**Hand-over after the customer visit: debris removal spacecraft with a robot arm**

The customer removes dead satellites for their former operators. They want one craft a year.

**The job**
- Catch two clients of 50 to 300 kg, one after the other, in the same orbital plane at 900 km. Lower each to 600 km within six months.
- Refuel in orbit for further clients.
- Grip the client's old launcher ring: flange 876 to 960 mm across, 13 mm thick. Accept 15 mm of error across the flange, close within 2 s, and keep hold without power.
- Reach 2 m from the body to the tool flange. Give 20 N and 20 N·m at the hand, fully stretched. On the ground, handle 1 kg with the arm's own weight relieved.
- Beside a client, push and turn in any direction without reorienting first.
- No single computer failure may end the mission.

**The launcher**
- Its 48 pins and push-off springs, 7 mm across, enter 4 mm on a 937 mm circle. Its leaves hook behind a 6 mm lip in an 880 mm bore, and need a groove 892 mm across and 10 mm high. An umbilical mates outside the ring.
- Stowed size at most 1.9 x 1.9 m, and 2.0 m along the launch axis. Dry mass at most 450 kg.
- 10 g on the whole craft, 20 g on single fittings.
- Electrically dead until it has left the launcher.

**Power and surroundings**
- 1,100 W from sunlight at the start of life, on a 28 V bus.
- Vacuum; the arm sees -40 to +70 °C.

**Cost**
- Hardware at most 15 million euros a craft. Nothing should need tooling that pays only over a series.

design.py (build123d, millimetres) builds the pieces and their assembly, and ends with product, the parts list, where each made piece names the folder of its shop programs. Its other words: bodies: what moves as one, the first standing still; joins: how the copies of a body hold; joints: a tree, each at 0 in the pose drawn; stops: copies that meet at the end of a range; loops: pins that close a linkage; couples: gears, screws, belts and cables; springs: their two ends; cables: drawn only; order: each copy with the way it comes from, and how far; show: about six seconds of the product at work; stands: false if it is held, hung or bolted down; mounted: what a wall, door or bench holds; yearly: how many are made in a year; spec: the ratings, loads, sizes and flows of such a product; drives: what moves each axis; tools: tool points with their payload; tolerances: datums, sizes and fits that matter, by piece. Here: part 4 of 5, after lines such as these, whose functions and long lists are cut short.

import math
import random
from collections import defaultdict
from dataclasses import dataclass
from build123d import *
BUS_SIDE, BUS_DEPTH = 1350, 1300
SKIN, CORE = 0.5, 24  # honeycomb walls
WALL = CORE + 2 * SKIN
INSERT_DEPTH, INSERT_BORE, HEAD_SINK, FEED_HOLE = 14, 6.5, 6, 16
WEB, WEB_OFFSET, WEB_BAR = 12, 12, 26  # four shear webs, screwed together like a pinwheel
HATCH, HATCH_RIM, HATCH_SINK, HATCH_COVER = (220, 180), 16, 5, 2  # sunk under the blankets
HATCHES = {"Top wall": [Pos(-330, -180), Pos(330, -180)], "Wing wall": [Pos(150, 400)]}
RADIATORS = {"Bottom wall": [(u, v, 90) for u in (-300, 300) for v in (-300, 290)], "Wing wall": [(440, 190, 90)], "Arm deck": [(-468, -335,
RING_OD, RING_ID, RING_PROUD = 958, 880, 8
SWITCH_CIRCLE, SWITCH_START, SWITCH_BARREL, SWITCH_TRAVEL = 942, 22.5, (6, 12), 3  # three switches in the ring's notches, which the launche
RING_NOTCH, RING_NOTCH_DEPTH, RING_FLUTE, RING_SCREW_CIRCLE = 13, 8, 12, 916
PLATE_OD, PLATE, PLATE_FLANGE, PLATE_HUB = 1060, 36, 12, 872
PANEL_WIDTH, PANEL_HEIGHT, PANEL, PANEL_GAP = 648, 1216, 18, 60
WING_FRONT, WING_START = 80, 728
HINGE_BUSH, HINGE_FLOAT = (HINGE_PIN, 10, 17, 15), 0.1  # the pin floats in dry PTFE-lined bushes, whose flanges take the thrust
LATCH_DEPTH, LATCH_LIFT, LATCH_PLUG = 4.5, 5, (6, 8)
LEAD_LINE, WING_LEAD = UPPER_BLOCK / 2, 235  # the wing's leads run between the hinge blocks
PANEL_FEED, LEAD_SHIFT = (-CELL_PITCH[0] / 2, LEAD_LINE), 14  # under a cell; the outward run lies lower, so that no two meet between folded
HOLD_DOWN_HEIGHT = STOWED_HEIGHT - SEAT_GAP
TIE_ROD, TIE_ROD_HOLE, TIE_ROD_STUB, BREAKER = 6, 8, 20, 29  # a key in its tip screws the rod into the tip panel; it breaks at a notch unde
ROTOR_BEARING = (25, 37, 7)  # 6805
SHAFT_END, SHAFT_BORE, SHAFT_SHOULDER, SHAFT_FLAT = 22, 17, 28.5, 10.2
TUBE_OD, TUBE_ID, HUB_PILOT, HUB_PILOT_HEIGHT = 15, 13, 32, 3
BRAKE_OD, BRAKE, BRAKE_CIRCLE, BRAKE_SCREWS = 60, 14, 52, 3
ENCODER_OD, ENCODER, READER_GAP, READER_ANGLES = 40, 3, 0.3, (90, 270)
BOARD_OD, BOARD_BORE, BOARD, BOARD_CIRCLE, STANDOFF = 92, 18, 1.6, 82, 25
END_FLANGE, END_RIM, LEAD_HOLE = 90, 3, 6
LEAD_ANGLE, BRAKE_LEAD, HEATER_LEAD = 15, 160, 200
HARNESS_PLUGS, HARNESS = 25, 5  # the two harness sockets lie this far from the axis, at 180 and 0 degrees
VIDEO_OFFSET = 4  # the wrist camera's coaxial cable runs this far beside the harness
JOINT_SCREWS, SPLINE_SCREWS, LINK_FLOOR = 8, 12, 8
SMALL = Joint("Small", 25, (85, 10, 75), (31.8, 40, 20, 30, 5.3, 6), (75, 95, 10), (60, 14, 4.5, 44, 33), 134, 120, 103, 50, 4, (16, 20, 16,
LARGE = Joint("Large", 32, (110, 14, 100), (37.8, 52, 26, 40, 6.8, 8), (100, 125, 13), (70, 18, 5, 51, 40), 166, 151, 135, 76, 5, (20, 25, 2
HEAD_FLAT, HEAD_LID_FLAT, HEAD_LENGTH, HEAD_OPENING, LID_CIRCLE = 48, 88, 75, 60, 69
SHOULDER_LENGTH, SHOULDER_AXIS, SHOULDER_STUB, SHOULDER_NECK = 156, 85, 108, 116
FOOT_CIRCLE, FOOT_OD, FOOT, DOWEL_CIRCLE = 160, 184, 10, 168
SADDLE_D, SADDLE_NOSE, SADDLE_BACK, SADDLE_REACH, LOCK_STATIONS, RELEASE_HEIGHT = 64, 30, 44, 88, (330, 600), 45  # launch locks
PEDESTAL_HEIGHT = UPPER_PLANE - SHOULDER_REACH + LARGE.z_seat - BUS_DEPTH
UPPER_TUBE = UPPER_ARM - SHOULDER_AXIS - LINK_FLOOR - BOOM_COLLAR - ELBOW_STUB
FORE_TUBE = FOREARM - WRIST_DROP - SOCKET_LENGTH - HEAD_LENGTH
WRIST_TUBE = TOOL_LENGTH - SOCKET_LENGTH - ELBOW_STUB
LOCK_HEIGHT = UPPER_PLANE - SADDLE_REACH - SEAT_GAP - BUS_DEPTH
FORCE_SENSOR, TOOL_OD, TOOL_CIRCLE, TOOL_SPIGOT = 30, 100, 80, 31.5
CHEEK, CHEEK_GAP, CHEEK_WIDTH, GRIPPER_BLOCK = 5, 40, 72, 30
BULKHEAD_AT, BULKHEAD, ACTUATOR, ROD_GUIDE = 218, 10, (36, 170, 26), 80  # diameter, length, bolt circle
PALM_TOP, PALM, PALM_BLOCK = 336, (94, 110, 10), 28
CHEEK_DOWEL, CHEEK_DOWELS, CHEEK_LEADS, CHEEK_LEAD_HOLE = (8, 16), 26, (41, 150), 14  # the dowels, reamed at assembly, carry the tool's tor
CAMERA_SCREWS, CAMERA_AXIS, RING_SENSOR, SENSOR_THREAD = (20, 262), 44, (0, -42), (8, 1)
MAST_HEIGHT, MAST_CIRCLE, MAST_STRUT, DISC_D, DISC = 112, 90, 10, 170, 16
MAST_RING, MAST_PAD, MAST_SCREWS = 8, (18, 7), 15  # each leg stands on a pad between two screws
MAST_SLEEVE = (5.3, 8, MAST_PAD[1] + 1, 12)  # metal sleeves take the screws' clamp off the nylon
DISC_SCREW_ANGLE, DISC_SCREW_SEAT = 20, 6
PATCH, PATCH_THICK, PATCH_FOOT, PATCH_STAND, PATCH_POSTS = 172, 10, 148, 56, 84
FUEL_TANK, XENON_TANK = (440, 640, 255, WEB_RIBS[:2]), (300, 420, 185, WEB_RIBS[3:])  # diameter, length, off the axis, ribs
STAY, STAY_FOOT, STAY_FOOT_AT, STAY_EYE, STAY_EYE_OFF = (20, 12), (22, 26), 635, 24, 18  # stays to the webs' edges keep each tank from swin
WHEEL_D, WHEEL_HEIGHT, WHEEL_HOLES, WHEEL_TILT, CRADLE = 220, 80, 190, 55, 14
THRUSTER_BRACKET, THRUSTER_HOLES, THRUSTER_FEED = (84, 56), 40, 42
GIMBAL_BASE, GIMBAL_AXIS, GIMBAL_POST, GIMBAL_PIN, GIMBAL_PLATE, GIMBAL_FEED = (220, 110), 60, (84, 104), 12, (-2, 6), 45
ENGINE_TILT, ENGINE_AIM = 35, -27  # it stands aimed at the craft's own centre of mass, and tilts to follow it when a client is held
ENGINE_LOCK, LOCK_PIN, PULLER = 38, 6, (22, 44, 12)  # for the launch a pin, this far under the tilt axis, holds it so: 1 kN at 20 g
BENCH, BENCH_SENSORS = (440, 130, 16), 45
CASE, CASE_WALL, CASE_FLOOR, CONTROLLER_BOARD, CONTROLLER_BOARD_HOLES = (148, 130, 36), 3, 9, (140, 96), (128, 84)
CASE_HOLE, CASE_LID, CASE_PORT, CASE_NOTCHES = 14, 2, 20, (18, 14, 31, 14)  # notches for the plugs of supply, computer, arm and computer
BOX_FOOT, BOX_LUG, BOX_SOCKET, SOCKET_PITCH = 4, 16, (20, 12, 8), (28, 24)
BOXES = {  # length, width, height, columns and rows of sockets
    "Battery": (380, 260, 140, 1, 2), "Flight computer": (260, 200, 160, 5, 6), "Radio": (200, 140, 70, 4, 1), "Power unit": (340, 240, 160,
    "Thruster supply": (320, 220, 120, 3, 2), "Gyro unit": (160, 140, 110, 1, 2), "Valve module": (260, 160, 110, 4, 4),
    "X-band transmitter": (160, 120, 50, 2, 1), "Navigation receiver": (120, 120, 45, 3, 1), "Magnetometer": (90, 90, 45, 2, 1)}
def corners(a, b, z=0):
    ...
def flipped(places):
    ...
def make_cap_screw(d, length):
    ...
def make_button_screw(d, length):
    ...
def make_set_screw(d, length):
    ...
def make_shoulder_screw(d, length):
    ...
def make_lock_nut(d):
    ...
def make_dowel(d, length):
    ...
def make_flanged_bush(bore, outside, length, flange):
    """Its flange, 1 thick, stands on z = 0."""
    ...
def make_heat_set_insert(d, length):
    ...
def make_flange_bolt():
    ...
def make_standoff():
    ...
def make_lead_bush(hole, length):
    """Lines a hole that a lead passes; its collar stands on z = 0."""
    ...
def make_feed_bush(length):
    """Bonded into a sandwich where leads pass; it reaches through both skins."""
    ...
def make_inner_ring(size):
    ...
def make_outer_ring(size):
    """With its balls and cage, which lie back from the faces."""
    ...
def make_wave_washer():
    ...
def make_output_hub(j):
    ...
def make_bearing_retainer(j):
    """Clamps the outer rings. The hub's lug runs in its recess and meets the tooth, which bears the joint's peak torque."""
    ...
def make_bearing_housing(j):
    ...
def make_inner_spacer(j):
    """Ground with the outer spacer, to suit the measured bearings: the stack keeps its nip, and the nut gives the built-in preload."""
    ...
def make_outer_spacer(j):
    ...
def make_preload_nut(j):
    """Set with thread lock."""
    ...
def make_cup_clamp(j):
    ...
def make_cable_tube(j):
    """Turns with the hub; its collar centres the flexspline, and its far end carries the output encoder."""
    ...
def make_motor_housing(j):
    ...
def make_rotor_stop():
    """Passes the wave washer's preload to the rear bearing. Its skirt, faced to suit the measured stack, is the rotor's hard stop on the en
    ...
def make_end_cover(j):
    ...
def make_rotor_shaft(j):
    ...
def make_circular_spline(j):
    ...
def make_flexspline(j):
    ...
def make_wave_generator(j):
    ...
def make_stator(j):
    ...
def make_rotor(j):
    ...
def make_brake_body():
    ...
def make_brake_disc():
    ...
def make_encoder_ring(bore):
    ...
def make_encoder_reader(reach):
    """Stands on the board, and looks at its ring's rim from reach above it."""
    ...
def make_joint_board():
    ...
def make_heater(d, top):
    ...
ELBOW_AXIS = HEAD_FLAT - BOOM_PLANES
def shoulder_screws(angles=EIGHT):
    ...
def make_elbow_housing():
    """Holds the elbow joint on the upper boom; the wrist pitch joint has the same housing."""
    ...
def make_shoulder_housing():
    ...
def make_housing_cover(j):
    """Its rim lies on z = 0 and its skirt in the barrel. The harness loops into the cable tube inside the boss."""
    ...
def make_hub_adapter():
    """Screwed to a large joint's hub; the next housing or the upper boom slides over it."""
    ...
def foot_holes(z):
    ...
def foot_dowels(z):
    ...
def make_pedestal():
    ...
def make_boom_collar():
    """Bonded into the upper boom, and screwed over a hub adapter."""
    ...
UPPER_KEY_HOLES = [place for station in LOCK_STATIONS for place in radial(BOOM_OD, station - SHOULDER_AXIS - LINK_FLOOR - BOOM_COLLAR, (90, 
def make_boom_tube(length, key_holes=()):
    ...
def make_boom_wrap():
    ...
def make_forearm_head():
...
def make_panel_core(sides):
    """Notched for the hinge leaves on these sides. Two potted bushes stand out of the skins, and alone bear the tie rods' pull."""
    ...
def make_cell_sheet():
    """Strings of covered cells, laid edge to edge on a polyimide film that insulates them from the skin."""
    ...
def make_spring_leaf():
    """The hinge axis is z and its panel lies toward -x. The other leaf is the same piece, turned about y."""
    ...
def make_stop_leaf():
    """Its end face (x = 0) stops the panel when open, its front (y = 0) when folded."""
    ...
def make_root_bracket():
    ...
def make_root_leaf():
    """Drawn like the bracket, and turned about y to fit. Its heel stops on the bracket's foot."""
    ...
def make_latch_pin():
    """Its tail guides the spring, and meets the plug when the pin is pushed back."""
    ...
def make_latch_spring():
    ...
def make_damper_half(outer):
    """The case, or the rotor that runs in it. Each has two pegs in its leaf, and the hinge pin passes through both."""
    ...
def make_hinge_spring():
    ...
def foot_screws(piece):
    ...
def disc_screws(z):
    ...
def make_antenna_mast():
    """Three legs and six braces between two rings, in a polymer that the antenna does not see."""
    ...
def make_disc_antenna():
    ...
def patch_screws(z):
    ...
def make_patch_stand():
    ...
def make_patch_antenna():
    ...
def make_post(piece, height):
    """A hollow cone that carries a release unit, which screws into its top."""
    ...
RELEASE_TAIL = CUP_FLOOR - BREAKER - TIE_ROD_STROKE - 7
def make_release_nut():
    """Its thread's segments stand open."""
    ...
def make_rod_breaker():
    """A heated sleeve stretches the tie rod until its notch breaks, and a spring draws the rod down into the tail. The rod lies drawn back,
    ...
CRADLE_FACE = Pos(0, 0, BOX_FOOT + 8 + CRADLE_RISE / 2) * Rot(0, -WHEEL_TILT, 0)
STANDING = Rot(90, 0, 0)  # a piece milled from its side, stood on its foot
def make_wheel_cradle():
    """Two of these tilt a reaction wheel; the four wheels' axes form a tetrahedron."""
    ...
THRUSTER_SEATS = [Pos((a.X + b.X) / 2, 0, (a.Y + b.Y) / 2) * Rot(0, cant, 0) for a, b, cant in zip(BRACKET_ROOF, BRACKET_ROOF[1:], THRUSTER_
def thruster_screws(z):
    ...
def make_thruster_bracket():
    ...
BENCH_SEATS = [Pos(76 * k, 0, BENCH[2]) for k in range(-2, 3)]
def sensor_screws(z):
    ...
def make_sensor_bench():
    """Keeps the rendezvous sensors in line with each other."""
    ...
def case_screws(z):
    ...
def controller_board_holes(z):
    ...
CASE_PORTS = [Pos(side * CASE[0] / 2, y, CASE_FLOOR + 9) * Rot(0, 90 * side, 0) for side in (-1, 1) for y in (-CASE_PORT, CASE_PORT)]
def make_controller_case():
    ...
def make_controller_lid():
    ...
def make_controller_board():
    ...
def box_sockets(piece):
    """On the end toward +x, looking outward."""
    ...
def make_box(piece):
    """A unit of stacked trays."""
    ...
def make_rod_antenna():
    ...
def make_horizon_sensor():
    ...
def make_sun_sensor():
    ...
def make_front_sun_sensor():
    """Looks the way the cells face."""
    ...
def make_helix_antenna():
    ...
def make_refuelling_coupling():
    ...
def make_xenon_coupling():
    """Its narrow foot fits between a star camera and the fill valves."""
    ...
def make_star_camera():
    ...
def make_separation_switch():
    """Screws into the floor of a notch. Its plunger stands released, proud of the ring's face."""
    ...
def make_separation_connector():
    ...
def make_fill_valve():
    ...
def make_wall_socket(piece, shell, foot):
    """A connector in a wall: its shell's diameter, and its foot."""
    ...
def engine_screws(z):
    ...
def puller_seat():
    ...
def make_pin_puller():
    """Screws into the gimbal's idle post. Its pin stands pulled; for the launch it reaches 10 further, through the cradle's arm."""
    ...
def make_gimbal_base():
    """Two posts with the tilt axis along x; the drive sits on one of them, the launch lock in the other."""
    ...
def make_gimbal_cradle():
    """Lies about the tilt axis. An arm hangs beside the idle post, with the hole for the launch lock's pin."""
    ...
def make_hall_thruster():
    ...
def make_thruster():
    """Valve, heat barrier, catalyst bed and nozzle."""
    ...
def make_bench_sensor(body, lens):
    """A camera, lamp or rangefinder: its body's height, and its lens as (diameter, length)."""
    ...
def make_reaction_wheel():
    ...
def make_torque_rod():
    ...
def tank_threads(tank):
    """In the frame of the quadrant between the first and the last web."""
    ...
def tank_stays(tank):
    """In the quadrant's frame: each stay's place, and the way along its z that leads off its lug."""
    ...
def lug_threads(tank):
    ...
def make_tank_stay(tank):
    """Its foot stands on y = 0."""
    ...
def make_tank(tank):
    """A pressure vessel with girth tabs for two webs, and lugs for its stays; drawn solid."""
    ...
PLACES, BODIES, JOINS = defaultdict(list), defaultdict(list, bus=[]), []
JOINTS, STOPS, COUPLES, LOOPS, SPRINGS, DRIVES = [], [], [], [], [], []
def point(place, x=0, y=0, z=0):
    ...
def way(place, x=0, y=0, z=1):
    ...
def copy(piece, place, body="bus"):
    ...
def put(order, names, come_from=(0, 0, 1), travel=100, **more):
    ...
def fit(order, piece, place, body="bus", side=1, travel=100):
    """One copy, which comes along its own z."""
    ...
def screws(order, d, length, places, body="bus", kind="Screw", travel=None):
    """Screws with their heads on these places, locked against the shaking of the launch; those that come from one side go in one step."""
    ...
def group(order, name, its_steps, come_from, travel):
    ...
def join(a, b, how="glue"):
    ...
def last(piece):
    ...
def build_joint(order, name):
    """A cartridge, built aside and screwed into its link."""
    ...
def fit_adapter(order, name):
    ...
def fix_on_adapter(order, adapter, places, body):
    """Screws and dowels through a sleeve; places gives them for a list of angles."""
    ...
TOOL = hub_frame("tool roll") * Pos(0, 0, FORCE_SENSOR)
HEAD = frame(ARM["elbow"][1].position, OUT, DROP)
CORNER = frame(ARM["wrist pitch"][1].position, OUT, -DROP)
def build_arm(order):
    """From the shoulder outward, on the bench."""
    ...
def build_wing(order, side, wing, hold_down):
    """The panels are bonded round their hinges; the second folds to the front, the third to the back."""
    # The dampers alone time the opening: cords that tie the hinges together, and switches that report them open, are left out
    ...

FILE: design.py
def fit_on_wall(order, piece, at):
    """A fitting with its screws, and what it carries."""
    up = way(at)
    if piece == "Patch stand":
        unit = []
        fit(unit, piece, at)
        fit(unit, "Patch antenna", at * Pos(0, 0, PATCH_STAND), travel=20)
        screws(unit, 4, 50, flipped([at * p for p in patch_screws(12)]), travel=70)
        group(order, "patch antenna", unit, up, 30)
    elif piece == "Engine gimbal base":
        tilted = at * Pos(0, 0, GIMBAL_AXIS) * Rot(ENGINE_AIM, 0, 0)
        gimbal = put(order, [copy(piece, at), copy("Engine gimbal cradle", tilted, "engine")], up, 30)
        JOINTS.append({"name": "engine tilt", "type": "hinge", "on": "bus", "moves": "engine", "at": point(tilted), "axis": way(at, 1, 0, 0), "range": [-ENGINE_TILT - ENGINE_AIM, ENGINE_TILT - ENGINE_AIM]})
        DRIVES.append({"joint": "engine tilt", "by": gimbal, "rated": 6, "peak": 10, "speed": 1, "brake": True})
    elif piece == "Antenna mast":
        unit = []
        mast = fit(unit, piece, at)
        for sleeve in put(unit, [copy("Mast sleeve", at * p * Pos(0, 0, -1)) for p in foot_screws(piece)], up, MAST_HEIGHT + 10):
            join(sleeve, mast)
        for insert in put(unit, [copy("Mast insert", at * p) for p in disc_screws(MAST_HEIGHT)], up, 15):
            join(insert, mast, "press")
        group(order, "antenna mast", unit, up, 30)
    else:
        put(order, [copy(piece, at * STANDING if piece in ("Wheel cradle", "Thruster bracket") else at)], up, 30)
    screws(order, 5, FITTINGS[piece][1] + 8, [at * p for p in foot_screws(piece)], kind="Button screw" if piece == "Separation connector" else "Screw",
           travel=MAST_HEIGHT + 20 if piece == "Antenna mast" else None)
    if piece == "Antenna mast":
        fit(order, "Disc antenna", at * Pos(0, 0, MAST_HEIGHT), travel=20)
        screws(order, 4, 12, [at * p for p in disc_screws(MAST_HEIGHT + DISC_SCREW_SEAT)])
    if piece == "Engine gimbal base":
        fit(order, "Pin puller", at * puller_seat(), travel=30)
        seat = tilted * Pos(0, 0, GIMBAL_PLATE[1])
        fit(order, "Hall thruster", seat, "engine", travel=30)
        screws(order, 5, 12, [seat * p for p in engine_screws(BOX_FOOT)], "engine")
    if piece == "Lock post":
        fit(order, "Release nut", at * Pos(0, 0, LOCK_HEIGHT - RELEASE_HEIGHT), travel=30)
    if piece == "Hold-down post":
        fit(order, "Rod breaker", at * Pos(0, 0, HOLD_DOWN_HEIGHT - RELEASE_HEIGHT), travel=60)
    if piece == "Thruster bracket":
        for seat in THRUSTER_SEATS:
            fit(order, "Thruster", at * seat, travel=30)
            screws(order, 4, 12, [at * seat * p for p in thruster_screws(BOX_FOOT)])
    if piece == "Sensor bench":
        join(fit(order, "Case bush", at * Pos(0, 0, BOX_FOOT), travel=20), f"{piece}-1")
        for seat, sensor in zip(BENCH_SEATS, ("Laser rangefinder", "Far camera", "Approach lamp", "Near camera", "Laser rangefinder")):
            fit(order, sensor, at * seat, travel=30)
            screws(order, 4, 12, [at * seat * p for p in sensor_screws(BOX_FOOT)])
    if piece == "Controller case":
        fit(order, "Arm controller board", at * Pos(0, 0, CASE_FLOOR + 3), travel=50)
        screws(order, 3, 8, [at * p for p in controller_board_holes(CASE_FLOOR + 3 + BOARD)], travel=40)
        fit(order, "Controller lid", at * Pos(0, 0, CASE[2]), travel=20)
        screws(order, 3, 8, [at * p for p in case_screws(CASE[2] + CASE_LID)])


def sunk_screws(order, wall_frame, places, length):
    screws(order, 5, length, [wall_frame * place * Pos(0, 0, -HEAD_SINK) for place in places], travel=length + 20)


def build_wall(wall, at):
    """A sandwich with the angles and the equipment that it carries; returns its steps and its outer skin."""
    unit = []
    core = fit(unit, f"{wall} core", at)
    outer, inner = fit(unit, f"{wall} skin", at, travel=20), fit(unit, f"{wall} skin", at * Pos(0, 0, SKIN - WALL), side=-1, travel=20)
    join(outer, core), join(inner, core)
    for bush in put(unit, [copy("Wall bush", at * Pos(hole.position.X, hole.position.Y, -WALL)) for hole, d in wall_holes(wall)[2] if d == FEED_HOLE], way(at), 40):
        join(bush, core)
    for where in RADIATORS.get(wall, ()):
        join(fit(unit, "Radiator foil", at * outer_place(*where), travel=20), outer)
    if wall in ANGLE_FRAMES:
        put(unit, [copy("Frame angle", BUS * angle) for angle in ANGLE_FRAMES[wall]], way(at, z=-1), 50)
        sunk_screws(unit, at, angle_screws(at, [wall]), 25)
    for piece, *where in INSIDES[wall]:
        fit_on_wall(unit, piece, at * inner_place(*where))
    cradles = [at * inner_place(*where) for piece, *where in INSIDES[wall] if piece == "Wheel cradle"]
    for a, b in zip(cradles[::2], cradles[1::2]):
        seat = Pos((b.position - a.position) / 2) * a * CRADLE_FACE
        fit(unit, "Reaction wheel", seat, travel=30)
        screws(unit, 5, 12, [seat * p for p in corners(WHEEL_HOLES, WHEEL_HOLES, BOX_FOOT)])
    return unit, outer


def fit_outside(order, wall, at):
    for piece, *where in OUTSIDE[wall]:
        fit_on_wall(order, piece, at * outer_place(*where))


def screw_wall(order, wall, at):
    sunk_screws(order, at, angle_screws(at, [other for other in ANGLE_FRAMES if other != wall]), 25)
    sunk_screws(order, at, web_screws(at), 30)


def cover_wall(order, wall, at, skin):
    for hatch in HATCHES.get(wall, ()):
        fit(order, "Hatch cover", at * hatch * Pos(0, 0, -HATCH_SINK), travel=20)
        screws(order, 4, 12, [at * hatch * p for p in hatch_screws(HATCH_COVER - HATCH_SINK)], kind="Button screw")
    join(fit(order, f"{wall} blanket", at, travel=100), skin)


def build_spacecraft():
    """The pipes are welded and leak-tested, and the arm is wired, while three sides are still open. The last joints and plugs are made through the hatches."""
    order, core = [], []
    ring_wall = WALLS["Ring wall"][0][0]
    plate = ring_wall * Pos(0, 0, -WALL)
    fit(order, "Base plate", plate)
    fit(order, "Launcher ring", ring_wall, travel=50)
    screws(order, 6, 35, [ring_wall * p for p in ring_screws(RING_PROUD - RING_NOTCH_DEPTH)], travel=50)
    put(order, [copy("Separation switch", ring_wall * p) for p in switch_seats(RING_PROUD - RING_NOTCH_DEPTH)], way(ring_wall), 30)

    for web in WEB_FRAMES:
        put(core, [copy("Shear web", BUS * web)], way(web, 1, 0, 0), 60)
    screws(core, 5, 20, [BUS * web * p for web in WEB_FRAMES for p in pinwheel_screws()])
    for piece, tank, turn in (("Propellant tank", FUEL_TANK, 0), ("Propellant tank", FUEL_TANK, 180), ("Xenon tank", XENON_TANK, 90)):
        quadrant = BUS * Rot(0, turn, 0)
        put(core, [copy(piece, quadrant)], way(quadrant, math.sqrt(0.5), 0, math.sqrt(0.5)), 600)
        screws(core, 8, 25, [quadrant * p * Pos(0, 0, WEB) for p in tank_threads(tank)])
        for stay, side in tank_stays(tank):
            fit(core, f"{piece} stay", quadrant * stay, side=side, travel=30)
        screws(core, 8, 25, [quadrant * stay * STANDING * Pos(0, 0, WEB) for stay, _ in tank_stays(tank)])
        screws(core, 8, 25, [quadrant * p * Pos(0, 0, STAY[1]) for p in lug_threads(tank)])
    group(order, "webs and tanks", core, OUT, 100)
    screws(order, 6, 20, [plate * p for p in plate_web_screws(-HEAD_SINK - 0.5)])

    for wall in ("Ring wall", "Arm deck", "Bottom wall"):
        at = WALLS[wall][0][0]
        unit, skin = build_wall(wall, at)
        group(order, wall.lower(), unit, way(at), 320)
        if wall == "Ring wall":
            sunk_screws(order, at, plate_holes(0), 30)
        screw_wall(order, wall, at)
        cover_wall(order, wall, at, skin)
        fit_outside(order, wall, at)

    foot, arm = [], []
    pedestal = fit(foot, "Arm pedestal", PEDESTAL)
    for hole in foot_dowels(-8):
        join(fit(foot, "Dowel 6x16", PEDESTAL * hole, side=-1, travel=30), pedestal, "press")
    group(order, "pedestal", foot, OUT, 30)
    screws(order, 8, 25, [PEDESTAL * p for p in foot_holes(FOOT)], travel=170)
    build_joint(order, "shoulder yaw")
    adapter = fit_adapter(order, "shoulder yaw")
    build_arm(arm)
    group(order, "arm", arm, OUT, 60)
    fix_on_adapter(order, adapter, lambda angles: [ARM["shoulder pitch"][1] * p for p in shoulder_screws(angles)], "shoulder")

    closing, hold_downs = [], []
    for wall in ("Wing wall", "Top wall"):
        for k, at in enumerate(WALLS[wall][0]):
            unit, skin = build_wall(wall, at)
            if wall == "Wing wall":
                fit_outside(unit, wall, at)
                hold_downs.append(last("Rod breaker"))
            group(order, f"{wall.lower()} {k + 1}", unit, way(at), 320)
            closing.append((wall, at, skin))
    for wall, at, _ in closing:
        screw_wall(order, wall, at)
    for wall, at, skin in closing:
        cover_wall(order, wall, at, skin)
    fit_outside(order, "Top wall", WALLS["Top wall"][0][0])  # their leads stand ready in the bushes, with small round plugs
    for side, turn, hold_down in zip(("right", "left"), (0, 180), hold_downs):
        build_wing(order, side, BUS * Rot(0, turn, 0), hold_down)
    return order


ORDER = build_spacecraft()


def copies(piece, shape):
    return [place * shape for place in PLACES[piece]]


# ================================================================ harness and pipes
CABLES = []
POWER, SIGNAL, COAX, LIQUID, XENON = (6, "white plastic"), (4, "white plastic"), (3, "#b87333 plastic"), (6.35, "stainless steel"), (3.18, "stainless steel")
ARM_BUS, MOTOR_LEAD, THIN_LEAD, WING_RIBBON = (HARNESS, "white plastic"), (2.5, "red plastic"), (1.5, "black plastic"), (3, "#565a62 plastic")
VIDEO = (2, "#b87333 plastic")
BEND, LEAD_OUT, PLUG_HEIGHT = 3.4, 35, 8  # bend radius in diameters; straight run from a unit; a plug on its board


def on(body, place, *points):
    return [(body, (place * Pos(*p)).position) for p in points]


def cable(kind, course):
    """A cable along (body, point) corners, each of them rounded."""
    d, finish = kind
    course = [c for k, c in enumerate(course) if k == 0 or (c[1] - course[k - 1][1]).length > 0.01]
    through = [(*course[0], course[1][1] - course[0][1])]
    for (_, before), (body, here), (_, after) in zip(course, course[1:], course[2:]):
        a, b = (here - before).normalized(), (after - here).normalized()
        run = BEND * d * math.tan(math.radians(a.get_angle(b)) / 2)
        if run > 0.01 or body != "bus":
            through += [(body, here - a * run, a), (body, here + b * run, b)]
    through.append((*course[-1], course[-1][1] - course[-2][1]))
    through = [t for k, t in enumerate(through) if k == 0 or (t[1] - through[k - 1][1]).length > 0.5]
    CABLES.append({"d": d, "finish": finish, "through": [[body, [round(v, 2) for v in p], [round(v, 4) for v in heading.normalized()]] for body, p, heading in through]})


def through_joint(name):
    """From the board's socket, in a loop into the cable tube and out of the hub. It twists along the whole tube."""
    j, at, _, _, fixed, turning = ARM[name]
    rear, r = j.z_board - BOARD, BEND * HARNESS
    loop = [(-HARNESS_PLUGS, 0, rear - PLUG_HEIGHT), (-HARNESS_PLUGS, 0, rear - PLUG_HEIGHT - 1.5 * r), (2 * r - HARNESS_PLUGS, 0, rear - PLUG_HEIGHT - 1.5 * r),
            (2 * r - HARNESS_PLUGS, 0, rear - PLUG_HEIGHT - 4), (0, 0, rear + 5)]
    return on(fixed, at, *loop) + on(turning, at, (0, 0, LINK_FLOOR))


def from_stub(name, axis_z):
    """Out of a housing's stub, round the board's rim and to its other socket."""
    j, at, _, _, fixed, _ = ARM[name]
    lane, plug = j.flange / 2 - 10, j.z_board - BOARD - PLUG_HEIGHT
    return on(fixed, at, (lane, 0, axis_z), (lane, 0, plug), (HARNESS_PLUGS + 4, 0, plug))


def from_behind(name, run):
    j, at, _, _, fixed, _ = ARM[name]
    return on(fixed, at, *[(HARNESS_PLUGS, 0, j.z_board - BOARD - PLUG_HEIGHT - z) for z in (run, 0)])


def beside(course, side):
    return [(body, p + side * VIDEO_OFFSET) for body, p in course]


def video_in_joint(name, behind, ahead):
    """Through a cable tube beside the harness, from the side it lies on behind the board to the side it takes in the next link."""
    j, at, _, _, fixed, turning = ARM[name]
    axis, rear = Axis((0, 0, 0), way(at)), j.z_board - BOARD
    twist = math.degrees(math.atan2(behind.cross(ahead).dot(axis.direction), behind.dot(ahead)))
    return [beside(on(fixed if k < 3 else turning, at, (0, 0, rear + (LINK_FLOOR - rear) * k / 5)), behind.rotate(axis, twist * min(max(k - 0.5, 0), 4) / 4))[0] for k in range(6)]


def video_from_stub(name, axis_z, side):
    j, at, _, _, fixed, _ = ARM[name]
    lane, behind = j.flange / 2 - 10, j.z_board - BOARD - PLUG_HEIGHT - 1.5 * VIDEO[0]
    return beside(on(fixed, at, (lane, 0, axis_z), (lane, 0, behind), (0, 0, behind)), side)


def video_course():
    """From the wrist camera down the arm, into the bus."""
    course = [*beside(on("bus", ARM["shoulder yaw"][1], (0, 0, LARGE.z_board - 3 * LEAD_OUT)), SLOPE), *video_in_joint("shoulder yaw", SLOPE, SLOPE)]
    for name, axis_z, behind, ahead in (("shoulder pitch", -SHOULDER_AXIS, SLOPE, OUT), ("shoulder roll", -SHOULDER_AXIS, OUT, ACROSS), ("elbow", ELBOW_AXIS, ACROSS, HANDWARD)):
        course += video_from_stub(name, axis_z, behind) + video_in_joint(name, behind, ahead)
    course += beside(on("forearm", HEAD, (0, 0, HEAD_FLAT)), HANDWARD) + video_in_joint("wrist roll", HANDWARD, HANDWARD) + beside(on("wrist corner", CORNER, (0, 0, HEAD_FLAT)), HANDWARD)
    course += (video_from_stub("wrist pitch", ELBOW_AXIS - VIDEO_OFFSET, DROP) + video_in_joint("wrist pitch", DROP, HANDWARD))[::-1] + video_in_joint("tool roll", -OUT, Vector(way(TOOL, 0, 1, 0)))
    lane = CHEEK_GAP / 2 + CHEEK + CAMERA_AXIS
    return (course + on("gripper", TOOL, (0, VIDEO_OFFSET, CHEEK_LEADS[0]), (0, lane, CHEEK_LEADS[0]), (8, lane, CHEEK_LEADS[1] - 30), (8, lane, CAMERA_SCREWS[1] - 22)))[::-1]

def wire_arm():
    cable(ARM_BUS, through_joint("shoulder yaw") + from_stub("shoulder pitch", -SHOULDER_AXIS))
    cable(ARM_BUS, through_joint("shoulder pitch") + from_stub("shoulder roll", -SHOULDER_AXIS))
    cable(ARM_BUS, through_joint("shoulder roll") + from_stub("elbow", ELBOW_AXIS))
    cable(ARM_BUS, through_joint("elbow") + on("forearm", HEAD, (0, 0, HEAD_FLAT), (FORE_TUBE / 2, 0, HEAD_FLAT)) + from_behind("wrist roll", 100))
    cable(ARM_BUS, through_joint("wrist roll") + on("wrist corner", CORNER, (0, 0, HEAD_FLAT)) + through_joint("wrist pitch")[::-1])
    cable(ARM_BUS, from_stub("wrist pitch", ELBOW_AXIS)[:0:-1] + from_behind("tool roll", 20))
    foot = BULKHEAD_AT - ACTUATOR[1]
    cable(ARM_BUS, through_joint("tool roll") + on("gripper", TOOL, (0, 0, foot)))
    side, lane = ACTUATOR[0] / 2, TOOL_OD / 2 + 10
    cable(MOTOR_LEAD, on("gripper", TOOL, (side - 2, 0, foot + 10), (lane, 0, foot + 10), (lane, 0, -10), (TOOL_OD / 2, 0, -10)))
    lane = CHEEK_GAP / 2 + CHEEK + CAMERA_AXIS
    cable(MOTOR_LEAD, on("gripper", TOOL, (0, side, CHEEK_LEADS[1]), (0, lane, CHEEK_LEADS[1]), (0, lane, CAMERA_SCREWS[1] - 22)))
    cable(MOTOR_LEAD, on("gripper", TOOL, (0, -side, CHEEK_LEADS[1]), (*RING_SENSOR, CHEEK_LEADS[1]), (*RING_SENSOR, PALM_TOP - 30.5)))
    cable(THIN_LEAD, on("gripper", TOOL, (-side - 0.3, 0, GRIPPER_HEATER - 5), (-side - 8, 0, GRIPPER_HEATER - 5), (-side - 8, 0, foot + 10), (2 - side, 0, foot + 10)))
    for name, (j, at, _, _, fixed, _) in ARM.items():
        lane, plug = BOARD_CIRCLE / 2, j.z_board + PLUG_HEIGHT
        cable(MOTOR_LEAD, on(fixed, at * Rot(0, 0, LEAD_ANGLE), (j.motor[0] / 2 - 3, 0, j.z_cover + 10), (lane, 0, j.z_cover + 10), (lane, 0, plug)))
        cable(THIN_LEAD, on(fixed, at * Rot(0, 0, BRAKE_LEAD), (BRAKE_OD / 2, 0, j.z_brake - 4), (lane - 3, 0, j.z_brake - 4), (lane - 3, 0, plug)))
        rim = END_FLANGE / 2 + 3
        cable(THIN_LEAD, on(fixed, at * Rot(0, 0, HEATER_LEAD), (j.motor[0] / 2 + 2.8, 0, j.z_motor - 15), (rim, 0, j.z_motor - 15), (rim, 0, j.z_brake - 4), (lane - 3, 0, plug + 4), (lane - 3, 0, plug)))


def wire_wing(side, wing):
    """From panel to panel along their backs, in a slack loop at each hinge. The last length plugs into the wall's socket."""
    back, pitch = WING_FRONT + PANEL + 2, PANEL_WIDTH + PANEL_GAP
    place = [wing * Pos(WING_START + PANEL_WIDTH / 2 + k * pitch, 0, LEAD_LINE) for k in range(3)]

    def half(k, toward, short=40):
        feed, low = PANEL_FEED[0] + 2 * toward, -LEAD_SHIFT * (toward > 0)
        return on(f"{side} panel {k + 1}", place[k], (feed, WING_FRONT), (feed, back), (feed + 50 * toward, back, low), (toward * (PANEL_WIDTH / 2 - short), back, low))

    for k, short, reach, bulge in ((0, 40, 30, 40), (1, -8, 18, -28)):  # the outer fold shuts back to back, so its loop hangs forward between the panels
        loop = [on(f"{side} panel {k + 1 + n}", place[k], (pitch / 2 + x, back + bulge, z))[0] for n, (x, z) in enumerate(((-reach, -LEAD_SHIFT), (reach, 0)))]
        cable(WING_RIBBON, half(k, 1, short) + loop + half(k + 1, -1, short)[::-1])
    cable(WING_RIBBON, half(0, -1) + on("bus", wing, (WING_START + 40, WING_LEAD, LEAD_LINE), (BUS_SIDE / 2 + 8, WING_LEAD, LEAD_LINE)))


def unit_ends(piece):
    """A unit's connections in its own frame: each as the points from there to the open room inside the bus."""
    inside = -WALL - LEAD_OUT
    if piece in BOXES:
        return [[point(socket, z=BOX_SOCKET[2] + run) for run in (0, LEAD_OUT)] for socket in box_sockets(piece)]
    if piece == "Controller case":
        return [[point(port, z=run) for run in ((CONTROLLER_BOARD[0] - CASE[0]) / 2, LEAD_OUT)] for port in CASE_PORTS]
    if piece == "Reaction wheel":
        return [[(0, y, WHEEL_HEIGHT + run) for run in (0, LEAD_OUT)] for y in (0, 30)]
    if piece == "Torque rod":
        return [[(x, 0, 36 + run) for run in (0, LEAD_OUT)] for x in (220, -220)]
    if piece.endswith("tank"):  # outlet, heaters, and the gas side of a diaphragm
        (d, length, off, ribs), toward = (FUEL_TANK, 1) if piece == "Propellant tank" else (XENON_TANK, -1)
        outlet, gas = ([(off, sum(ribs) / 2 + side * (length / 2 + run), off) for run in (0, LEAD_OUT)] for side in (toward, -toward))
        return [outlet, [(off + d / 2 + run, sum(ribs) / 2, off) for run in (0, LEAD_OUT)], gas]
    if piece == "Engine gimbal base":  # xenon and power up to the tilt axis, and a lead to each winding of the drive
        engine = [[(GIMBAL_FEED + x, 0, GIMBAL_AXIS), (GIMBAL_FEED + x, 0, inside - run)] for x, run in ((-4.1, 0), (-0.3, 20))]
        return engine + [[(GIMBAL_POST[0], y, 20), (GIMBAL_FEED + x, y, 20), (GIMBAL_FEED + x, y, inside - run)] for x, y, run in ((3.4, 0, 40), (0.5, 4.2, 60))]
    if piece == "Pin puller":  # round the idle post, to the foot's second hole
        course = [(-GIMBAL_POST[1] - 20, PULLER[0] / 2, 0), (-GIMBAL_POST[1] - 20, 30, 0), (-GIMBAL_FEED, 30, 0), (-GIMBAL_FEED, 0, 0)]
        course = [(x, y, GIMBAL_AXIS - ENGINE_LOCK) for x, y, _ in course] + [(-GIMBAL_FEED, 0, inside)]
        return [[point(puller_seat().inverse(), *p) for p in course]]
    if piece == "Thruster bracket":  # the pipe to the upper valve; the leads of both coils and of the heaters to the lower one
        high_x, _, high_z = point(THRUSTER_SEATS[1], z=26)
        ends = [[(high_x, 13, high_z), (-2.2, THRUSTER_FEED, high_z), (-2.2, THRUSTER_FEED, inside)]]
        for height, x, y, run in ((26, 2.6, THRUSTER_FEED + 2.6, 20), (14, 2.6, THRUSTER_FEED - 2.6, 35), (38, 5, THRUSTER_FEED, 50)):
            low_x, _, low_z = point(THRUSTER_SEATS[0], z=height)
            ends.append([(low_x, 13, low_z), (low_x, y, low_z), (x, y, low_z), (x, y, inside - run)])
        return [[point(STANDING.inverse(), *p) for p in end] for end in ends]
    if piece.startswith("Separation"):
        return [[(0, 0, -SWITCH_BARREL[1] if piece.endswith("switch") else 0), (0, 0, inside - PLATE)]]
    if piece in ("Sensor bench", "Front sun sensor"):
        return [[(x, 0, BENCH[2] * (piece == "Sensor bench")), (x, 0, inside - run)] for x, run in ((-2.5, 0), (2.5, 20))]
    top = {"Antenna mast": MAST_HEIGHT, "Patch stand": PATCH_STAND,
           "Lock post": LOCK_HEIGHT - RELEASE_HEIGHT - 12, "Hold-down post": HOLD_DOWN_HEIGHT - RELEASE_HEIGHT + RELEASE_TAIL}
    return [[(0, 0, top.get(piece, 0)), (0, 0, inside)]]


ENDS = {}


def next_end(unit):
    if unit not in ENDS:
        piece, number = unit.rsplit("-", 1)
        ENDS[unit] = [on("bus", PLACES[piece][int(number) - 1], *[tuple(p) for p in end]) for end in unit_ends(piece)]
        if piece == "Engine gimbal base":
            for end in ENDS[unit][:2]:
                end.insert(0, ("engine", end[0][1] + Vector(way(PLACES["Hall thruster"][0])) * GIMBAL_PLATE[1]))
    return ENDS[unit].pop(0)


# Each run inside the bus. "x200" goes along x to 200; a letter alone goes on until it is level with the far end.
RUNS = [
    (POWER, "Power unit-1", "Battery-1", "z870 y460 z x y"),
    (POWER, "Power unit-1", "Battery-2", "z940 y470 x z y"),
    (POWER, "Power unit-1", "Thruster supply-1", "z910 y x60 z x"),
    (POWER, "Power unit-1", "Controller case-1", "z930 y1170 x z y"),
    (POWER, "Power unit-1", "Flight computer-1", "z910 y870 z x y"),
    (POWER, "Power unit-1", "Flight computer-2", "z1030 y x z"),
    (POWER, "Power unit-1", "Umbilical socket-1", "z920 y x z"),
    (WING_RIBBON, "Power unit-1", "Wing socket-1", "z y1150 x490 y x"),
    (WING_RIBBON, "Power unit-1", "Wing socket-2", "z920 x-600 y z x"),
    (MOTOR_LEAD, "Power unit-1", "Separation connector-1", "z940 y120 z x y"),
    (MOTOR_LEAD, "Power unit-1", "Separation switch-1", "z990 y1200 x y z"),
    (SIGNAL, "Power unit-1", "Lock post-1", "x-150 y1190 x z y"),
    (SIGNAL, "Power unit-1", "Lock post-2", "z1000 y1100 z x y"),
    (SIGNAL, "Power unit-1", "Lock post-3", "z970 y1140 x360 z y x"),
    (SIGNAL, "Power unit-1", "Hold-down post-1", "z920 x z y"),
    (SIGNAL, "Power unit-1", "Hold-down post-2", "z980 x y z"),
    (SIGNAL, "Power unit-1", "Hold-down post-3", "z980 y920 x y z"),
    (SIGNAL, "Power unit-1", "Hold-down post-4", "y1230 x-600 y z x"),
    (SIGNAL, "Flight computer-1", "Controller case-1", "y880 z950 y x z"),
    (ARM_BUS, "Controller case-1", "arm", "z1040 y x z"),
    (SIGNAL, "Flight computer-2", "Controller case-1", "y850 z1080 x y z"),
    (VIDEO, "wrist camera", "Flight computer-2", "y860 x-620 z y"),
    (LIQUID, "Valve module-1", "Propellant tank-1", "y840 x310 z x y"),
    (LIQUID, "Valve module-1", "Propellant tank-2", "x50 y830 z x y"),
    (LIQUID, "Valve module-1", "Refuelling coupling-1", "x130 z y x"),
    (LIQUID, "Valve module-1", "Refuelling coupling-2", "x60 z y x"),
    (LIQUID, "Valve module-1", "Thruster bracket-1", "x y1000 z y"),
    (LIQUID, "Valve module-1", "Thruster bracket-2", "x90 z1020 y x z"),
    (LIQUID, "Valve module-1", "Thruster bracket-3", "x130 y490 z330 x y z"),
    (LIQUID, "Valve module-1", "Thruster bracket-4", "y x z"),
    (LIQUID, "Valve module-1", "Thruster bracket-5", "x-420 y720 x y z"),
    (LIQUID, "Valve module-1", "Thruster bracket-6", "y580 x y z"),
    (XENON, "Valve module-2", "Xenon tank-1", "y z x"),
    (XENON, "Valve module-2", "Engine gimbal base-1", "y80 x z280 y z"),
    (XENON, "Valve module-2", "Xenon coupling-1", "z280 y x z"),
    (MOTOR_LEAD, "Power unit-1", "Propellant tank-1", "x-490 y1110 x y z"),
    (MOTOR_LEAD, "Power unit-1", "Propellant tank-2", "z1050 x-600 y x z"),
    (MOTOR_LEAD, "Power unit-1", "Xenon tank-1", "z920 x60 z y x"),
    (XENON, "Fill valve-1", "Propellant tank-1", "y610 x40 z1030 y x z"),
    (XENON, "Fill valve-2", "Propellant tank-2", "z360 x y z"),
    (SIGNAL, "Thruster supply-1", "Engine gimbal base-1", "x z290 y z"),
    (SIGNAL, "Flight computer-1", "Flight computer-2", "y950 x-590 z x y"),
    (SIGNAL, "Flight computer-1", "Radio-1", "y860 z360 y z"),
    (SIGNAL, "Flight computer-1", "Gyro unit-1", "z240 y500 z x y"),
    (SIGNAL, "Flight computer-1", "Reaction wheel-1", "z540 y x z"),
    (SIGNAL, "Flight computer-1", "Reaction wheel-4", "y x z"),
    (SIGNAL, "Flight computer-1", "Torque rod-2", "y860 z360 x y z"),
    (SIGNAL, "Flight computer-1", "Valve module-1", "y830 z340 x y z"),
    (SIGNAL, "Flight computer-1", "Sun sensor-1", "z y x"),
    (SIGNAL, "Flight computer-1", "Horizon sensor-1", "z y x"),
    (SIGNAL, "Flight computer-1", "Star camera-1", "y870 x y z"),
    (SIGNAL, "Flight computer-1", "Thruster supply-1", "y880 x0 y x z"),
    (SIGNAL, "Flight computer-1", "X-band transmitter-1", "y850 z310 x z1010 y z"),
    (SIGNAL, "Flight computer-2", "Radio-2", "y850 z1380 y z"),
    (SIGNAL, "Flight computer-2", "Reaction wheel-2", "z1050 x-360 z x y"),
    (SIGNAL, "Flight computer-2", "Reaction wheel-3", "x-560 y z x"),
    (SIGNAL, "Flight computer-2", "Torque rod-1", "y890 z1080 y x z"),
    (SIGNAL, "Flight computer-2", "Torque rod-3", "y890 z y760 x y"),
    (SIGNAL, "Flight computer-2", "Valve module-2", "z1410 y x z"),
    (SIGNAL, "Flight computer-2", "Sun sensor-2", "x z y"),
    (SIGNAL, "Flight computer-2", "Sun sensor-3", "x-540 y860 z x y"),
    (SIGNAL, "Flight computer-2", "Star camera-2", "y970 z y x"),
    (SIGNAL, "Flight computer-2", "Sensor bench-1", "y1130 z x y"),
    (SIGNAL, "Flight computer-2", "Navigation receiver-1", "z x-370 y x"),
    (SIGNAL, "Flight computer-2", "Magnetometer-1", "z1200 x y z"),
    (MOTOR_LEAD, "Flight computer-1", "Engine gimbal base-1", "z x y"),
    (MOTOR_LEAD, "Flight computer-1", "Thruster bracket-2", "y850 z y x"),
    (MOTOR_LEAD, "Flight computer-1", "Thruster bracket-3", "z500 x640 z y x"),
    (MOTOR_LEAD, "Flight computer-1", "Thruster bracket-4", "x z320 y z"),
    (MOTOR_LEAD, "Flight computer-2", "Thruster bracket-1", "x-530 z x y"),
    (MOTOR_LEAD, "Flight computer-2", "Thruster bracket-5", "x y800 z y"),
    (MOTOR_LEAD, "Flight computer-2", "Thruster bracket-6", "y850 z1150 y x z"),
    (COAX, "Radio-1", "Helix antenna-1", "y850 x590 z y x"),
    (COAX, "Radio-2", "Helix antenna-2", "y880 z x-590 y x"),
    (COAX, "Radio-2", "Rod antenna-1", "x-480 y z x"),
    (COAX, "X-band transmitter-1", "Patch stand-1", "x y150 z1450 y z"),
    (COAX, "Navigation receiver-1", "Antenna mast-1", "z1460 x z y"),
    (MOTOR_LEAD, "Power unit-1", "Separation switch-2", "z950 y x z"),
    (MOTOR_LEAD, "Power unit-1", "Separation switch-3", "z1000 y140 z x y"),
    (MOTOR_LEAD, "Power unit-1", "Pin puller-1", "z1040 y130 x z y"),
    (MOTOR_LEAD, "Power unit-1", "Battery-1", "x-590 z260 x y z"),
    (MOTOR_LEAD, "Power unit-1", "Battery-2", "z990 y z x"),
    (MOTOR_LEAD, "Power unit-1", "Valve module-1", "z960 y470 x90 z x y"),
    (MOTOR_LEAD, "Power unit-1", "Valve module-2", "z950 x-580 z y x"),
    (SIGNAL, "Flight computer-1", "Front sun sensor-1", "y900 x-460 z y x"),
    (SIGNAL, "Flight computer-1", "Reaction wheel-2", "z310 x z y"),
    (SIGNAL, "Flight computer-1", "Reaction wheel-3", "z790 x140 z x y"),
    (SIGNAL, "Flight computer-1", "Torque rod-1", "y840 z y x"),
    (SIGNAL, "Flight computer-1", "Torque rod-3", "y860 x560 z1390 y x z"),
    (SIGNAL, "Flight computer-1", "Valve module-2", "y890 x-560 y z x"),
    (SIGNAL, "Flight computer-1", "Sensor bench-1", "x0 y z x"),
    (SIGNAL, "Flight computer-1", "Navigation receiver-1", "x550 z x y"),
    (SIGNAL, "Flight computer-1", "Magnetometer-1", "x-50 y z1430 x z"),
    (MOTOR_LEAD, "Flight computer-1", "Thruster bracket-1", "z500 y900 x z y"),
    (MOTOR_LEAD, "Flight computer-1", "Thruster bracket-5", "x-80 y z390 x z"),
    (MOTOR_LEAD, "Flight computer-1", "Thruster bracket-6", "z310 y x z"),
    (SIGNAL, "Flight computer-2", "Front sun sensor-1", "x-590 z y x"),
    (SIGNAL, "Flight computer-2", "Gyro unit-1", "y840 x-580 z x y"),
    (SIGNAL, "Flight computer-2", "Reaction wheel-1", "y1110 z x y"),
    (SIGNAL, "Flight computer-2", "Reaction wheel-4", "y1060 z x y"),
    (SIGNAL, "Flight computer-2", "Torque rod-2", "y1040 x y420 z y"),
    (SIGNAL, "Flight computer-2", "Valve module-1", "z1410 y x-60 z x"),
    (SIGNAL, "Flight computer-2", "Thruster supply-1", "x-60 z930 x y z"),
    (MOTOR_LEAD, "Flight computer-2", "Engine gimbal base-1", "x-50 y z x"),
    (MOTOR_LEAD, "Flight computer-2", "Thruster bracket-2", "x0 y z x"),
    (MOTOR_LEAD, "Flight computer-2", "Thruster bracket-3", "y880 z930 x z y"),
    (MOTOR_LEAD, "Flight computer-2", "Thruster bracket-4", "z1470 x480 y z x"),
    (THIN_LEAD, "Power unit-1", "Thruster bracket-1", "y1170 x-310 y z x"),
    (THIN_LEAD, "Power unit-1", "Thruster bracket-2", "z1050 x y z"),
    (THIN_LEAD, "Power unit-1", "Thruster bracket-3", "x-580 z x550 y x"),
    (THIN_LEAD, "Power unit-1", "Thruster bracket-4", "x-470 z y1110 x y"),
    (THIN_LEAD, "Power unit-1", "Thruster bracket-5", "z970 y x-470 z x"),
    (THIN_LEAD, "Power unit-1", "Thruster bracket-6", "x-390 z890 y x z"),
]


def wire_bus():
    for side, turn in (("right", 0), ("left", 180)):
        wire_wing(side, BUS * Rot(0, turn, 0))
    ENDS["wrist camera"] = [video_course()]
    ENDS["arm"] = [from_behind("shoulder yaw", 2 * PEDESTAL_HEIGHT - 130)[::-1]]
    for kind, first, second, moves in RUNS:
        course, end = list(next_end(first)), next_end(second)
        for move in moves.split():
            here, axis = list(course[-1][1]), "xyz".index(move[0])
            here[axis] = float(move[1:]) if move[1:] else list(end[-1][1])[axis]
            course.append(("bus", Vector(*here)))
        cable(kind, course + end[::-1])
    for a, b in zip(PLACES["Thruster"][::2], PLACES["Thruster"][1::2]):  # the second thruster of a pair hangs on the first
        for kind, y, z in ((LIQUID, -38, 26), (MOTOR_LEAD, -25, 37)):
            cable(kind, on("bus", a, (0, -13, z), (0, y, z)) + on("bus", b, (0, y, z), (0, -13, z)))
    for a, b in zip(BENCH_SEATS, BENCH_SEATS[1:]):
        cable(THIN_LEAD, on("bus", PLACES["Sensor bench"][0] * a, (10, 0, 0), (10, 0, -9)) + on("bus", PLACES["Sensor bench"][0] * b, (-10, 0, -9), (-10, 0, 0)))


wire_arm()
wire_bus()

if __name__ == "__main__":
    assembly = Compound(children=[
        *copies("Launcher ring", make_launcher_ring()),  # Launcher ring
        *copies("Base plate", make_base_plate()),  # Base plate
        *copies("Ring wall skin", make_wall_skin("Ring wall")),  # Ring wall skin
        *copies("Ring wall core", make_wall_core("Ring wall")),  # Ring wall core
        *copies("Ring wall blanket", make_blanket("Ring wall")),  # Ring wall blanket
        *copies("Arm deck skin", make_wall_skin("Arm deck")),  # Arm deck skin
        *copies("Arm deck core", make_wall_core("Arm deck")),  # Arm deck core
        *copies("Arm deck blanket", make_blanket("Arm deck")),  # Arm deck blanket
        *copies("Top wall skin", make_wall_skin("Top wall")),  # Top wall skin
        *copies("Top wall core", make_wall_core("Top wall")),  # Top wall core
        *copies("Top wall blanket", make_blanket("Top wall")),  # Top wall blanket
        *copies("Bottom wall skin", make_wall_skin("Bottom wall")),  # Bottom wall skin
        *copies("Bottom wall core", make_wall_core("Bottom wall")),  # Bottom wall core
        *copies("Bottom wall blanket", make_blanket("Bottom wall")),  # Bottom wall blanket
        *copies("Wing wall skin", make_wall_skin("Wing wall")),  # Wing wall skin
        *copies("Wing wall core", make_wall_core("Wing wall")),  # Wing wall core
        *copies("Wing wall blanket", make_blanket("Wing wall")),  # Wing wall blanket
        *copies("Frame angle", make_frame_angle()),  # Frame angle
        *copies("Shear web", make_shear_web()),  # Shear web
        *copies("Propellant tank stay", make_tank_stay(FUEL_TANK)),  # Propellant tank stay
        *copies("Xenon tank stay", make_tank_stay(XENON_TANK)),  # Xenon tank stay
        *copies("Hatch cover", make_hatch_cover()),  # Hatch cover
        *copies("Panel skin", make_panel_skin()),  # Panel skin
        *copies("Panel core", make_panel_core((-1, 1))),  # Panel core
        *copies("Tip panel core", make_panel_core((-1,))),  # Tip panel core
        *copies("Solar cell sheet", make_cell_sheet()),  # Solar cell sheet
        *copies("Spring leaf", make_spring_leaf()),  # Spring leaf
        *copies("Stop leaf", make_stop_leaf()),  # Stop leaf
        *copies("Root bracket", make_root_bracket()),  # Root bracket
        *copies("Root leaf", make_root_leaf()),  # Root leaf
        *copies("Hinge spring", make_hinge_spring()),  # Hinge spring
        *copies("Hinge bush", make_flanged_bush(*HINGE_BUSH)),  # Hinge bush
        *copies("Hinge damper case", make_damper_half(True)),  # Hinge damper case
        *copies("Hinge damper rotor", make_damper_half(False)),  # Hinge damper rotor
        *copies("Latch pin", make_latch_pin()),  # Latch pin
        *copies("Latch spring", make_latch_spring()),  # Latch spring
        *copies("Retractor spring", make_retractor_spring()),  # Retractor spring
        *copies("Panel bush", make_feed_bush(PANEL)),  # Panel bush
        *copies("Wall bush", make_feed_bush(WALL)),  # Wall bush
        *copies("Radiator foil", make_radiator_foil()),  # Radiator foil
        *copies("Antenna mast", make_antenna_mast()),  # Antenna mast
        *copies("Mast sleeve", make_flanged_bush(*MAST_SLEEVE)),  # Mast sleeve
        *copies("Mast insert", make_heat_set_insert(4, MAST_RING)),  # Mast insert
        *copies("Patch stand", make_patch_stand()),  # Patch stand
        *copies("Lock post", make_post("Lock post", LOCK_HEIGHT)),  # Lock post
        *copies("Hold-down post", make_post("Hold-down post", HOLD_DOWN_HEIGHT)),  # Hold-down post
        *copies("Wheel cradle", make_wheel_cradle()),  # Wheel cradle
        *copies("Thruster bracket", make_thruster_bracket()),  # Thruster bracket
        *copies("Sensor bench", make_sensor_bench()),  # Sensor bench
        *copies("Controller case", make_controller_case()),  # Controller case
        *copies("Controller lid", make_controller_lid()),  # Controller lid
        *copies("Arm controller board", make_controller_board()),  # Arm controller board
        *copies("Battery", make_box("Battery")),  # Battery
        *copies("Flight computer", make_box("Flight computer")),  # Flight computer
        *copies("Radio", make_box("Radio")),  # Radio
        *copies("X-band transmitter", make_box("X-band transmitter")),  # X-band transmitter
        *copies("Navigation receiver", make_box("Navigation receiver")),  # Navigation receiver
        *copies("Magnetometer", make_box("Magnetometer")),  # Magnetometer
        *copies("Power unit", make_box("Power unit")),  # Power unit
        *copies("Thruster supply", make_box("Thruster supply")),  # Thruster supply
        *copies("Gyro unit", make_box("Gyro unit")),  # Gyro unit
        *copies("Valve module", make_box("Valve module")),  # Valve module
        *copies("Reaction wheel", make_reaction_wheel()),  # Reaction wheel
        *copies("Torque rod", make_torque_rod()),  # Torque rod
        *copies("Propellant tank", make_tank(FUEL_TANK)),  # Propellant tank
        *copies("Xenon tank", make_tank(XENON_TANK)),  # Xenon tank
        *copies("Thruster", make_thruster()),  # Thruster
        *copies("Hall thruster", make_hall_thruster()),  # Hall thruster
        *copies("Engine gimbal base", make_gimbal_base()),  # Engine gimbal base
        *copies("Engine gimbal cradle", make_gimbal_cradle()),  # Engine gimbal cradle
        *copies("Pin puller", make_pin_puller()),  # Pin puller
        *copies("Refuelling coupling", make_refuelling_coupling()),  # Refuelling coupling
        *copies("Xenon coupling", make_xenon_coupling()),  # Xenon coupling
        *copies("Fill valve", make_fill_valve()),  # Fill valve
        *copies("Umbilical socket", make_wall_socket("Umbilical socket", 32, (86, 34))),  # Umbilical socket
        *copies("Wing socket", make_wall_socket("Wing socket", 24, (56, 26))),  # Wing socket
        *copies("Release nut", make_release_nut()),  # Release nut
        *copies("Rod breaker", make_rod_breaker()),  # Rod breaker
        *copies("Tie rod stub", make_set_screw(TIE_ROD, TIE_ROD_STUB)),  # Tie rod stub
        *copies("Arm launch bolt", make_flange_bolt()),  # Arm launch bolt
        *copies("Disc antenna", make_disc_antenna()),  # Disc antenna
        *copies("Patch antenna", make_patch_antenna()),  # Patch antenna
        *copies("Rod antenna", make_rod_antenna()),  # Rod antenna
        *copies("Helix antenna", make_helix_antenna()),  # Helix antenna
        *copies("Horizon sensor", make_horizon_sensor()),  # Horizon sensor
        *copies("Sun sensor", make_sun_sensor()),  # Sun sensor
        *copies("Front sun sensor", make_front_sun_sensor()),  # Front sun sensor
        *copies("Separation switch", make_separation_switch()),  # Separation switch
        *copies("Separation connector", make_separation_connector()),  # Separation connector
        *copies("Star camera", make_star_camera()),  # Star camera
        *copies("Far camera", make_bench_sensor(60, (58, 80))),  # Far camera
        *copies("Near camera", make_bench_sensor(50, (40, 30))),  # Near camera
        *copies("Approach lamp", make_bench_sensor(30, (62, 20))),  # Approach lamp
        *copies("Laser rangefinder", make_bench_sensor(100, (50, 16))),  # Laser rangefinder
        *copies("Large output hub", make_output_hub(LARGE)),  # Large output hub
        *copies("Large bearing retainer", make_bearing_retainer(LARGE)),  # Large bearing retainer
        *copies("Large bearing housing", make_bearing_housing(LARGE)),  # Large bearing housing
        *copies("Large inner spacer", make_inner_spacer(LARGE)),  # Large inner spacer
        *copies("Large outer spacer", make_outer_spacer(LARGE)),  # Large outer spacer
        *copies("Large preload nut", make_preload_nut(LARGE)),  # Large preload nut
        *copies("Large cup clamp", make_cup_clamp(LARGE)),  # Large cup clamp
        *copies("Large cable tube", make_cable_tube(LARGE)),  # Large cable tube
        *copies("Large motor housing", make_motor_housing(LARGE)),  # Large motor housing
        *copies("Large end cover", make_end_cover(LARGE)),  # Large end cover
        *copies("Large rotor shaft", make_rotor_shaft(LARGE)),  # Large rotor shaft
        *copies("Large housing cover", make_housing_cover(LARGE)),  # Large housing cover
        *copies("Large circular spline", make_circular_spline(LARGE)),  # Large circular spline
        *copies("Large flexspline", make_flexspline(LARGE)),  # Large flexspline
        *copies("Large wave generator", make_wave_generator(LARGE)),  # Large wave generator
        *copies("Large stator", make_stator(LARGE)),  # Large stator
        *copies("Large rotor", make_rotor(LARGE)),  # Large rotor
        *copies("Large output bearing inner ring", make_inner_ring(LARGE.bearing)),  # Large output bearing inner ring
        *copies("Large output bearing outer ring", make_outer_ring(LARGE.bearing)),  # Large output bearing outer ring
        *copies("Large band heater", make_heater(LARGE.motor[0] + 5, LARGE.z_motor - 10)),  # Large band heater
        *copies("Small output hub", make_output_hub(SMALL)),  # Small output hub
        *copies("Small bearing retainer", make_bearing_retainer(SMALL)),  # Small bearing retainer
        *copies("Small bearing housing", make_bearing_housing(SMALL)),  # Small bearing housing
        *copies("Small inner spacer", make_inner_spacer(SMALL)),  # Small inner spacer
        *copies("Small outer spacer", make_outer_spacer(SMALL)),  # Small outer spacer
        *copies("Small preload nut", make_preload_nut(SMALL)),  # Small preload nut
        *copies("Small cup clamp", make_cup_clamp(SMALL)),  # Small cup clamp
        *copies("Small cable tube", make_cable_tube(SMALL)),  # Small cable tube
        *copies("Small motor housing", make_motor_housing(SMALL)),  # Small motor housing
        *copies("Small end cover", make_end_cover(SMALL)),  # Small end cover
        *copies("Small rotor shaft", make_rotor_shaft(SMALL)),  # Small rotor shaft
        *copies("Small housing cover", make_housing_cover(SMALL)),  # Small housing cover
        *copies("Small circular spline", make_circular_spline(SMALL)),  # Small circular spline
        *copies("Small flexspline", make_flexspline(SMALL)),  # Small flexspline
        *copies("Small wave generator", make_wave_generator(SMALL)),  # Small wave generator
        *copies("Small stator", make_stator(SMALL)),  # Small stator
        *copies("Small rotor", make_rotor(SMALL)),  # Small rotor
        *copies("Small output bearing inner ring", make_inner_ring(SMALL.bearing)),  # Small output bearing inner ring
        *copies("Small output bearing outer ring", make_outer_ring(SMALL.bearing)),  # Small output bearing outer ring
        *copies("Small band heater", make_heater(SMALL.motor[0] + 5, SMALL.z_motor - 10)),  # Small band heater
        *copies("Rotor bearing inner ring", make_inner_ring(ROTOR_BEARING)),  # Rotor bearing inner ring
        *copies("Rotor bearing outer ring", make_outer_ring(ROTOR_BEARING)),  # Rotor bearing outer ring
        *copies("Wave washer", make_wave_washer()),  # Wave washer
        *copies("Rotor stop", make_rotor_stop()),  # Rotor stop
        *copies("Dowel 6x12", make_dowel(6, 12)),  # Dowel 6x12
        *copies("Dowel 6x16", make_dowel(6, 16)),  # Dowel 6x16
        *copies("Dowel 8x16", make_dowel(8, 16)),  # Dowel 8x16
        *copies("Set screw M4x5, thread lock", make_set_screw(4, 5)),  # Set screw M4x5, thread lock
        *copies("Set screw M6x8, thread lock", make_set_screw(*LATCH_PLUG)),  # Set screw M6x8, thread lock
        *copies("Motor lead bush", make_lead_bush(LEAD_HOLE, END_RIM + 5)),  # Motor lead bush
        *copies("Case bush", make_lead_bush(CASE_HOLE, CASE_WALL)),  # Case bush
        *copies("Board standoff", make_standoff()),  # Board standoff
        *copies("Brake body", make_brake_body()),  # Brake body
        *copies("Brake disc", make_brake_disc()),  # Brake disc
        *copies("Small brake body", make_brake_body()),  # Small brake body
        *copies("Small brake disc", make_brake_disc()),  # Small brake disc
        *copies("Input encoder ring", make_encoder_ring(SHAFT_END)),  # Input encoder ring

        *copies("Input encoder reader", make_encoder_reader(SMALL.z_encoder - SMALL.z_board)),  # Input encoder reader
        *copies("Output encoder ring", make_encoder_ring(TUBE_OD)),  # Output encoder ring
        *copies("Output encoder reader", make_encoder_reader(SMALL.z_encoder - ENCODER - 1 - SMALL.z_board)),  # Output encoder reader
        *copies("Joint board", make_joint_board()),  # Joint board
        *copies("Arm pedestal", make_pedestal()),  # Arm pedestal
        *copies("Shoulder housing", make_shoulder_housing()),  # Shoulder housing
        *copies("Hub adapter", make_hub_adapter()),  # Hub adapter
        *copies("Boom collar", make_boom_collar()),  # Boom collar
        *copies("Upper boom tube", make_boom_tube(UPPER_TUBE, UPPER_KEY_HOLES)),  # Upper boom tube
        *copies("Elbow housing", make_elbow_housing()),  # Elbow housing
        *copies("Forearm head", make_forearm_head()),  # Forearm head
        *copies("Head lid", make_head_lid()),  # Head lid
        *copies("Forearm tube", make_boom_tube(FORE_TUBE)),  # Forearm tube
        *copies("Forearm wrap", make_boom_wrap()),  # Forearm wrap
        *copies("Joint socket", make_joint_socket()),  # Joint socket
        *copies("Wrist plug", make_wrist_plug()),  # Wrist plug
        *copies("Wrist corner", make_wrist_corner()),  # Wrist corner
        *copies("Corner lid", make_corner_lid()),  # Corner lid
        *copies("Wrist tube", make_boom_tube(WRIST_TUBE)),  # Wrist tube
        *copies("Lock saddle", make_lock_saddle()),  # Lock saddle
        *copies("Wrist saddle", make_wrist_saddle()),  # Wrist saddle
        *copies("Bolt catcher", make_bolt_catcher()),  # Bolt catcher
        *copies("Force sensor", make_force_sensor()),  # Force sensor
        *copies("Gripper base", make_gripper_base()),  # Gripper base
        *copies("Gripper cheek", make_gripper_cheek()),  # Gripper cheek
        *copies("Cheek bush", make_lead_bush(CHEEK_LEAD_HOLE, CHEEK)),  # Cheek bush
        *copies("Gripper bulkhead", make_gripper_bulkhead()),  # Gripper bulkhead
        *copies("Gripper palm", make_gripper_palm()),  # Gripper palm
        *copies("Crosshead", make_crosshead()),  # Crosshead
        *copies("Toggle link", make_toggle_link()),  # Toggle link
        *copies("Gripper finger", make_finger()),  # Gripper finger
        *copies("Jaw sleeve", make_jaw_sleeve()),  # Jaw sleeve
        *copies("Gripper actuator case", make_actuator_case()),  # Gripper actuator case
        *copies("Gripper actuator rod", make_actuator_rod()),  # Gripper actuator rod
        *copies("Gripper band heater", make_heater(ACTUATOR[0], GRIPPER_HEATER)),  # Gripper band heater
        *copies("Wrist camera", make_wrist_camera()),  # Wrist camera
        *copies("Ring sensor", make_ring_sensor()),  # Ring sensor
        *copies("Shoulder screw 6x16", make_shoulder_screw(6, 16)),  # Shoulder screw 6x16
        *copies("Shoulder screw 6x35", make_shoulder_screw(6, 35)),  # Shoulder screw 6x35
        *copies("Shoulder screw 6x50", make_shoulder_screw(6, 50)),  # Shoulder screw 6x50
        *copies("Shoulder screw 8x80", make_shoulder_screw(8, 80)),  # Shoulder screw 8x80
        *copies("Lock nut M5", make_lock_nut(5)),  # Lock nut M5
        *copies("Lock nut M6", make_lock_nut(6)),  # Lock nut M6
        *copies("Button screw M3x8, thread lock", make_button_screw(3, 8)),  # Button screw M3x8, thread lock
        *copies("Button screw M4x12, thread lock", make_button_screw(4, 12)),  # Button screw M4x12, thread lock
        *copies("Button screw M5x10, thread lock", make_button_screw(5, 10)),  # Button screw M5x10, thread lock
        *copies("Button screw M5x12, thread lock", make_button_screw(5, 12)),  # Button screw M5x12, thread lock
        *copies("Screw M3x8, thread lock", make_cap_screw(3, 8)),  # Screw M3x8, thread lock
        *copies("Screw M3x16, thread lock", make_cap_screw(3, 16)),  # Screw M3x16, thread lock
        *copies("Screw M3x20, thread lock", make_cap_screw(3, 20)),  # Screw M3x20, thread lock
        *copies("Screw M4x8, thread lock", make_cap_screw(4, 8)),  # Screw M4x8, thread lock
        *copies("Screw M4x12, thread lock", make_cap_screw(4, 12)),  # Screw M4x12, thread lock
        *copies("Screw M4x16, thread lock", make_cap_screw(4, 16)),  # Screw M4x16, thread lock
        *copies("Screw M4x20, thread lock", make_cap_screw(4, 20)),  # Screw M4x20, thread lock
        *copies("Screw M4x50, thread lock", make_cap_screw(4, 50)),  # Screw M4x50, thread lock
        *copies("Screw M5x12, thread lock", make_cap_screw(5, 12)),  # Screw M5x12, thread lock
        *copies("Screw M5x16, thread lock", make_cap_screw(5, 16)),  # Screw M5x16, thread lock
        *copies("Screw M5x20, thread lock", make_cap_screw(5, 20)),  # Screw M5x20, thread lock
        *copies("Screw M5x25, thread lock", make_cap_screw(5, 25)),  # Screw M5x25, thread lock
        *copies("Screw M5x30, thread lock", make_cap_screw(5, 30)),  # Screw M5x30, thread lock
        *copies("Screw M6x16, thread lock", make_cap_screw(6, 16)),  # Screw M6x16, thread lock
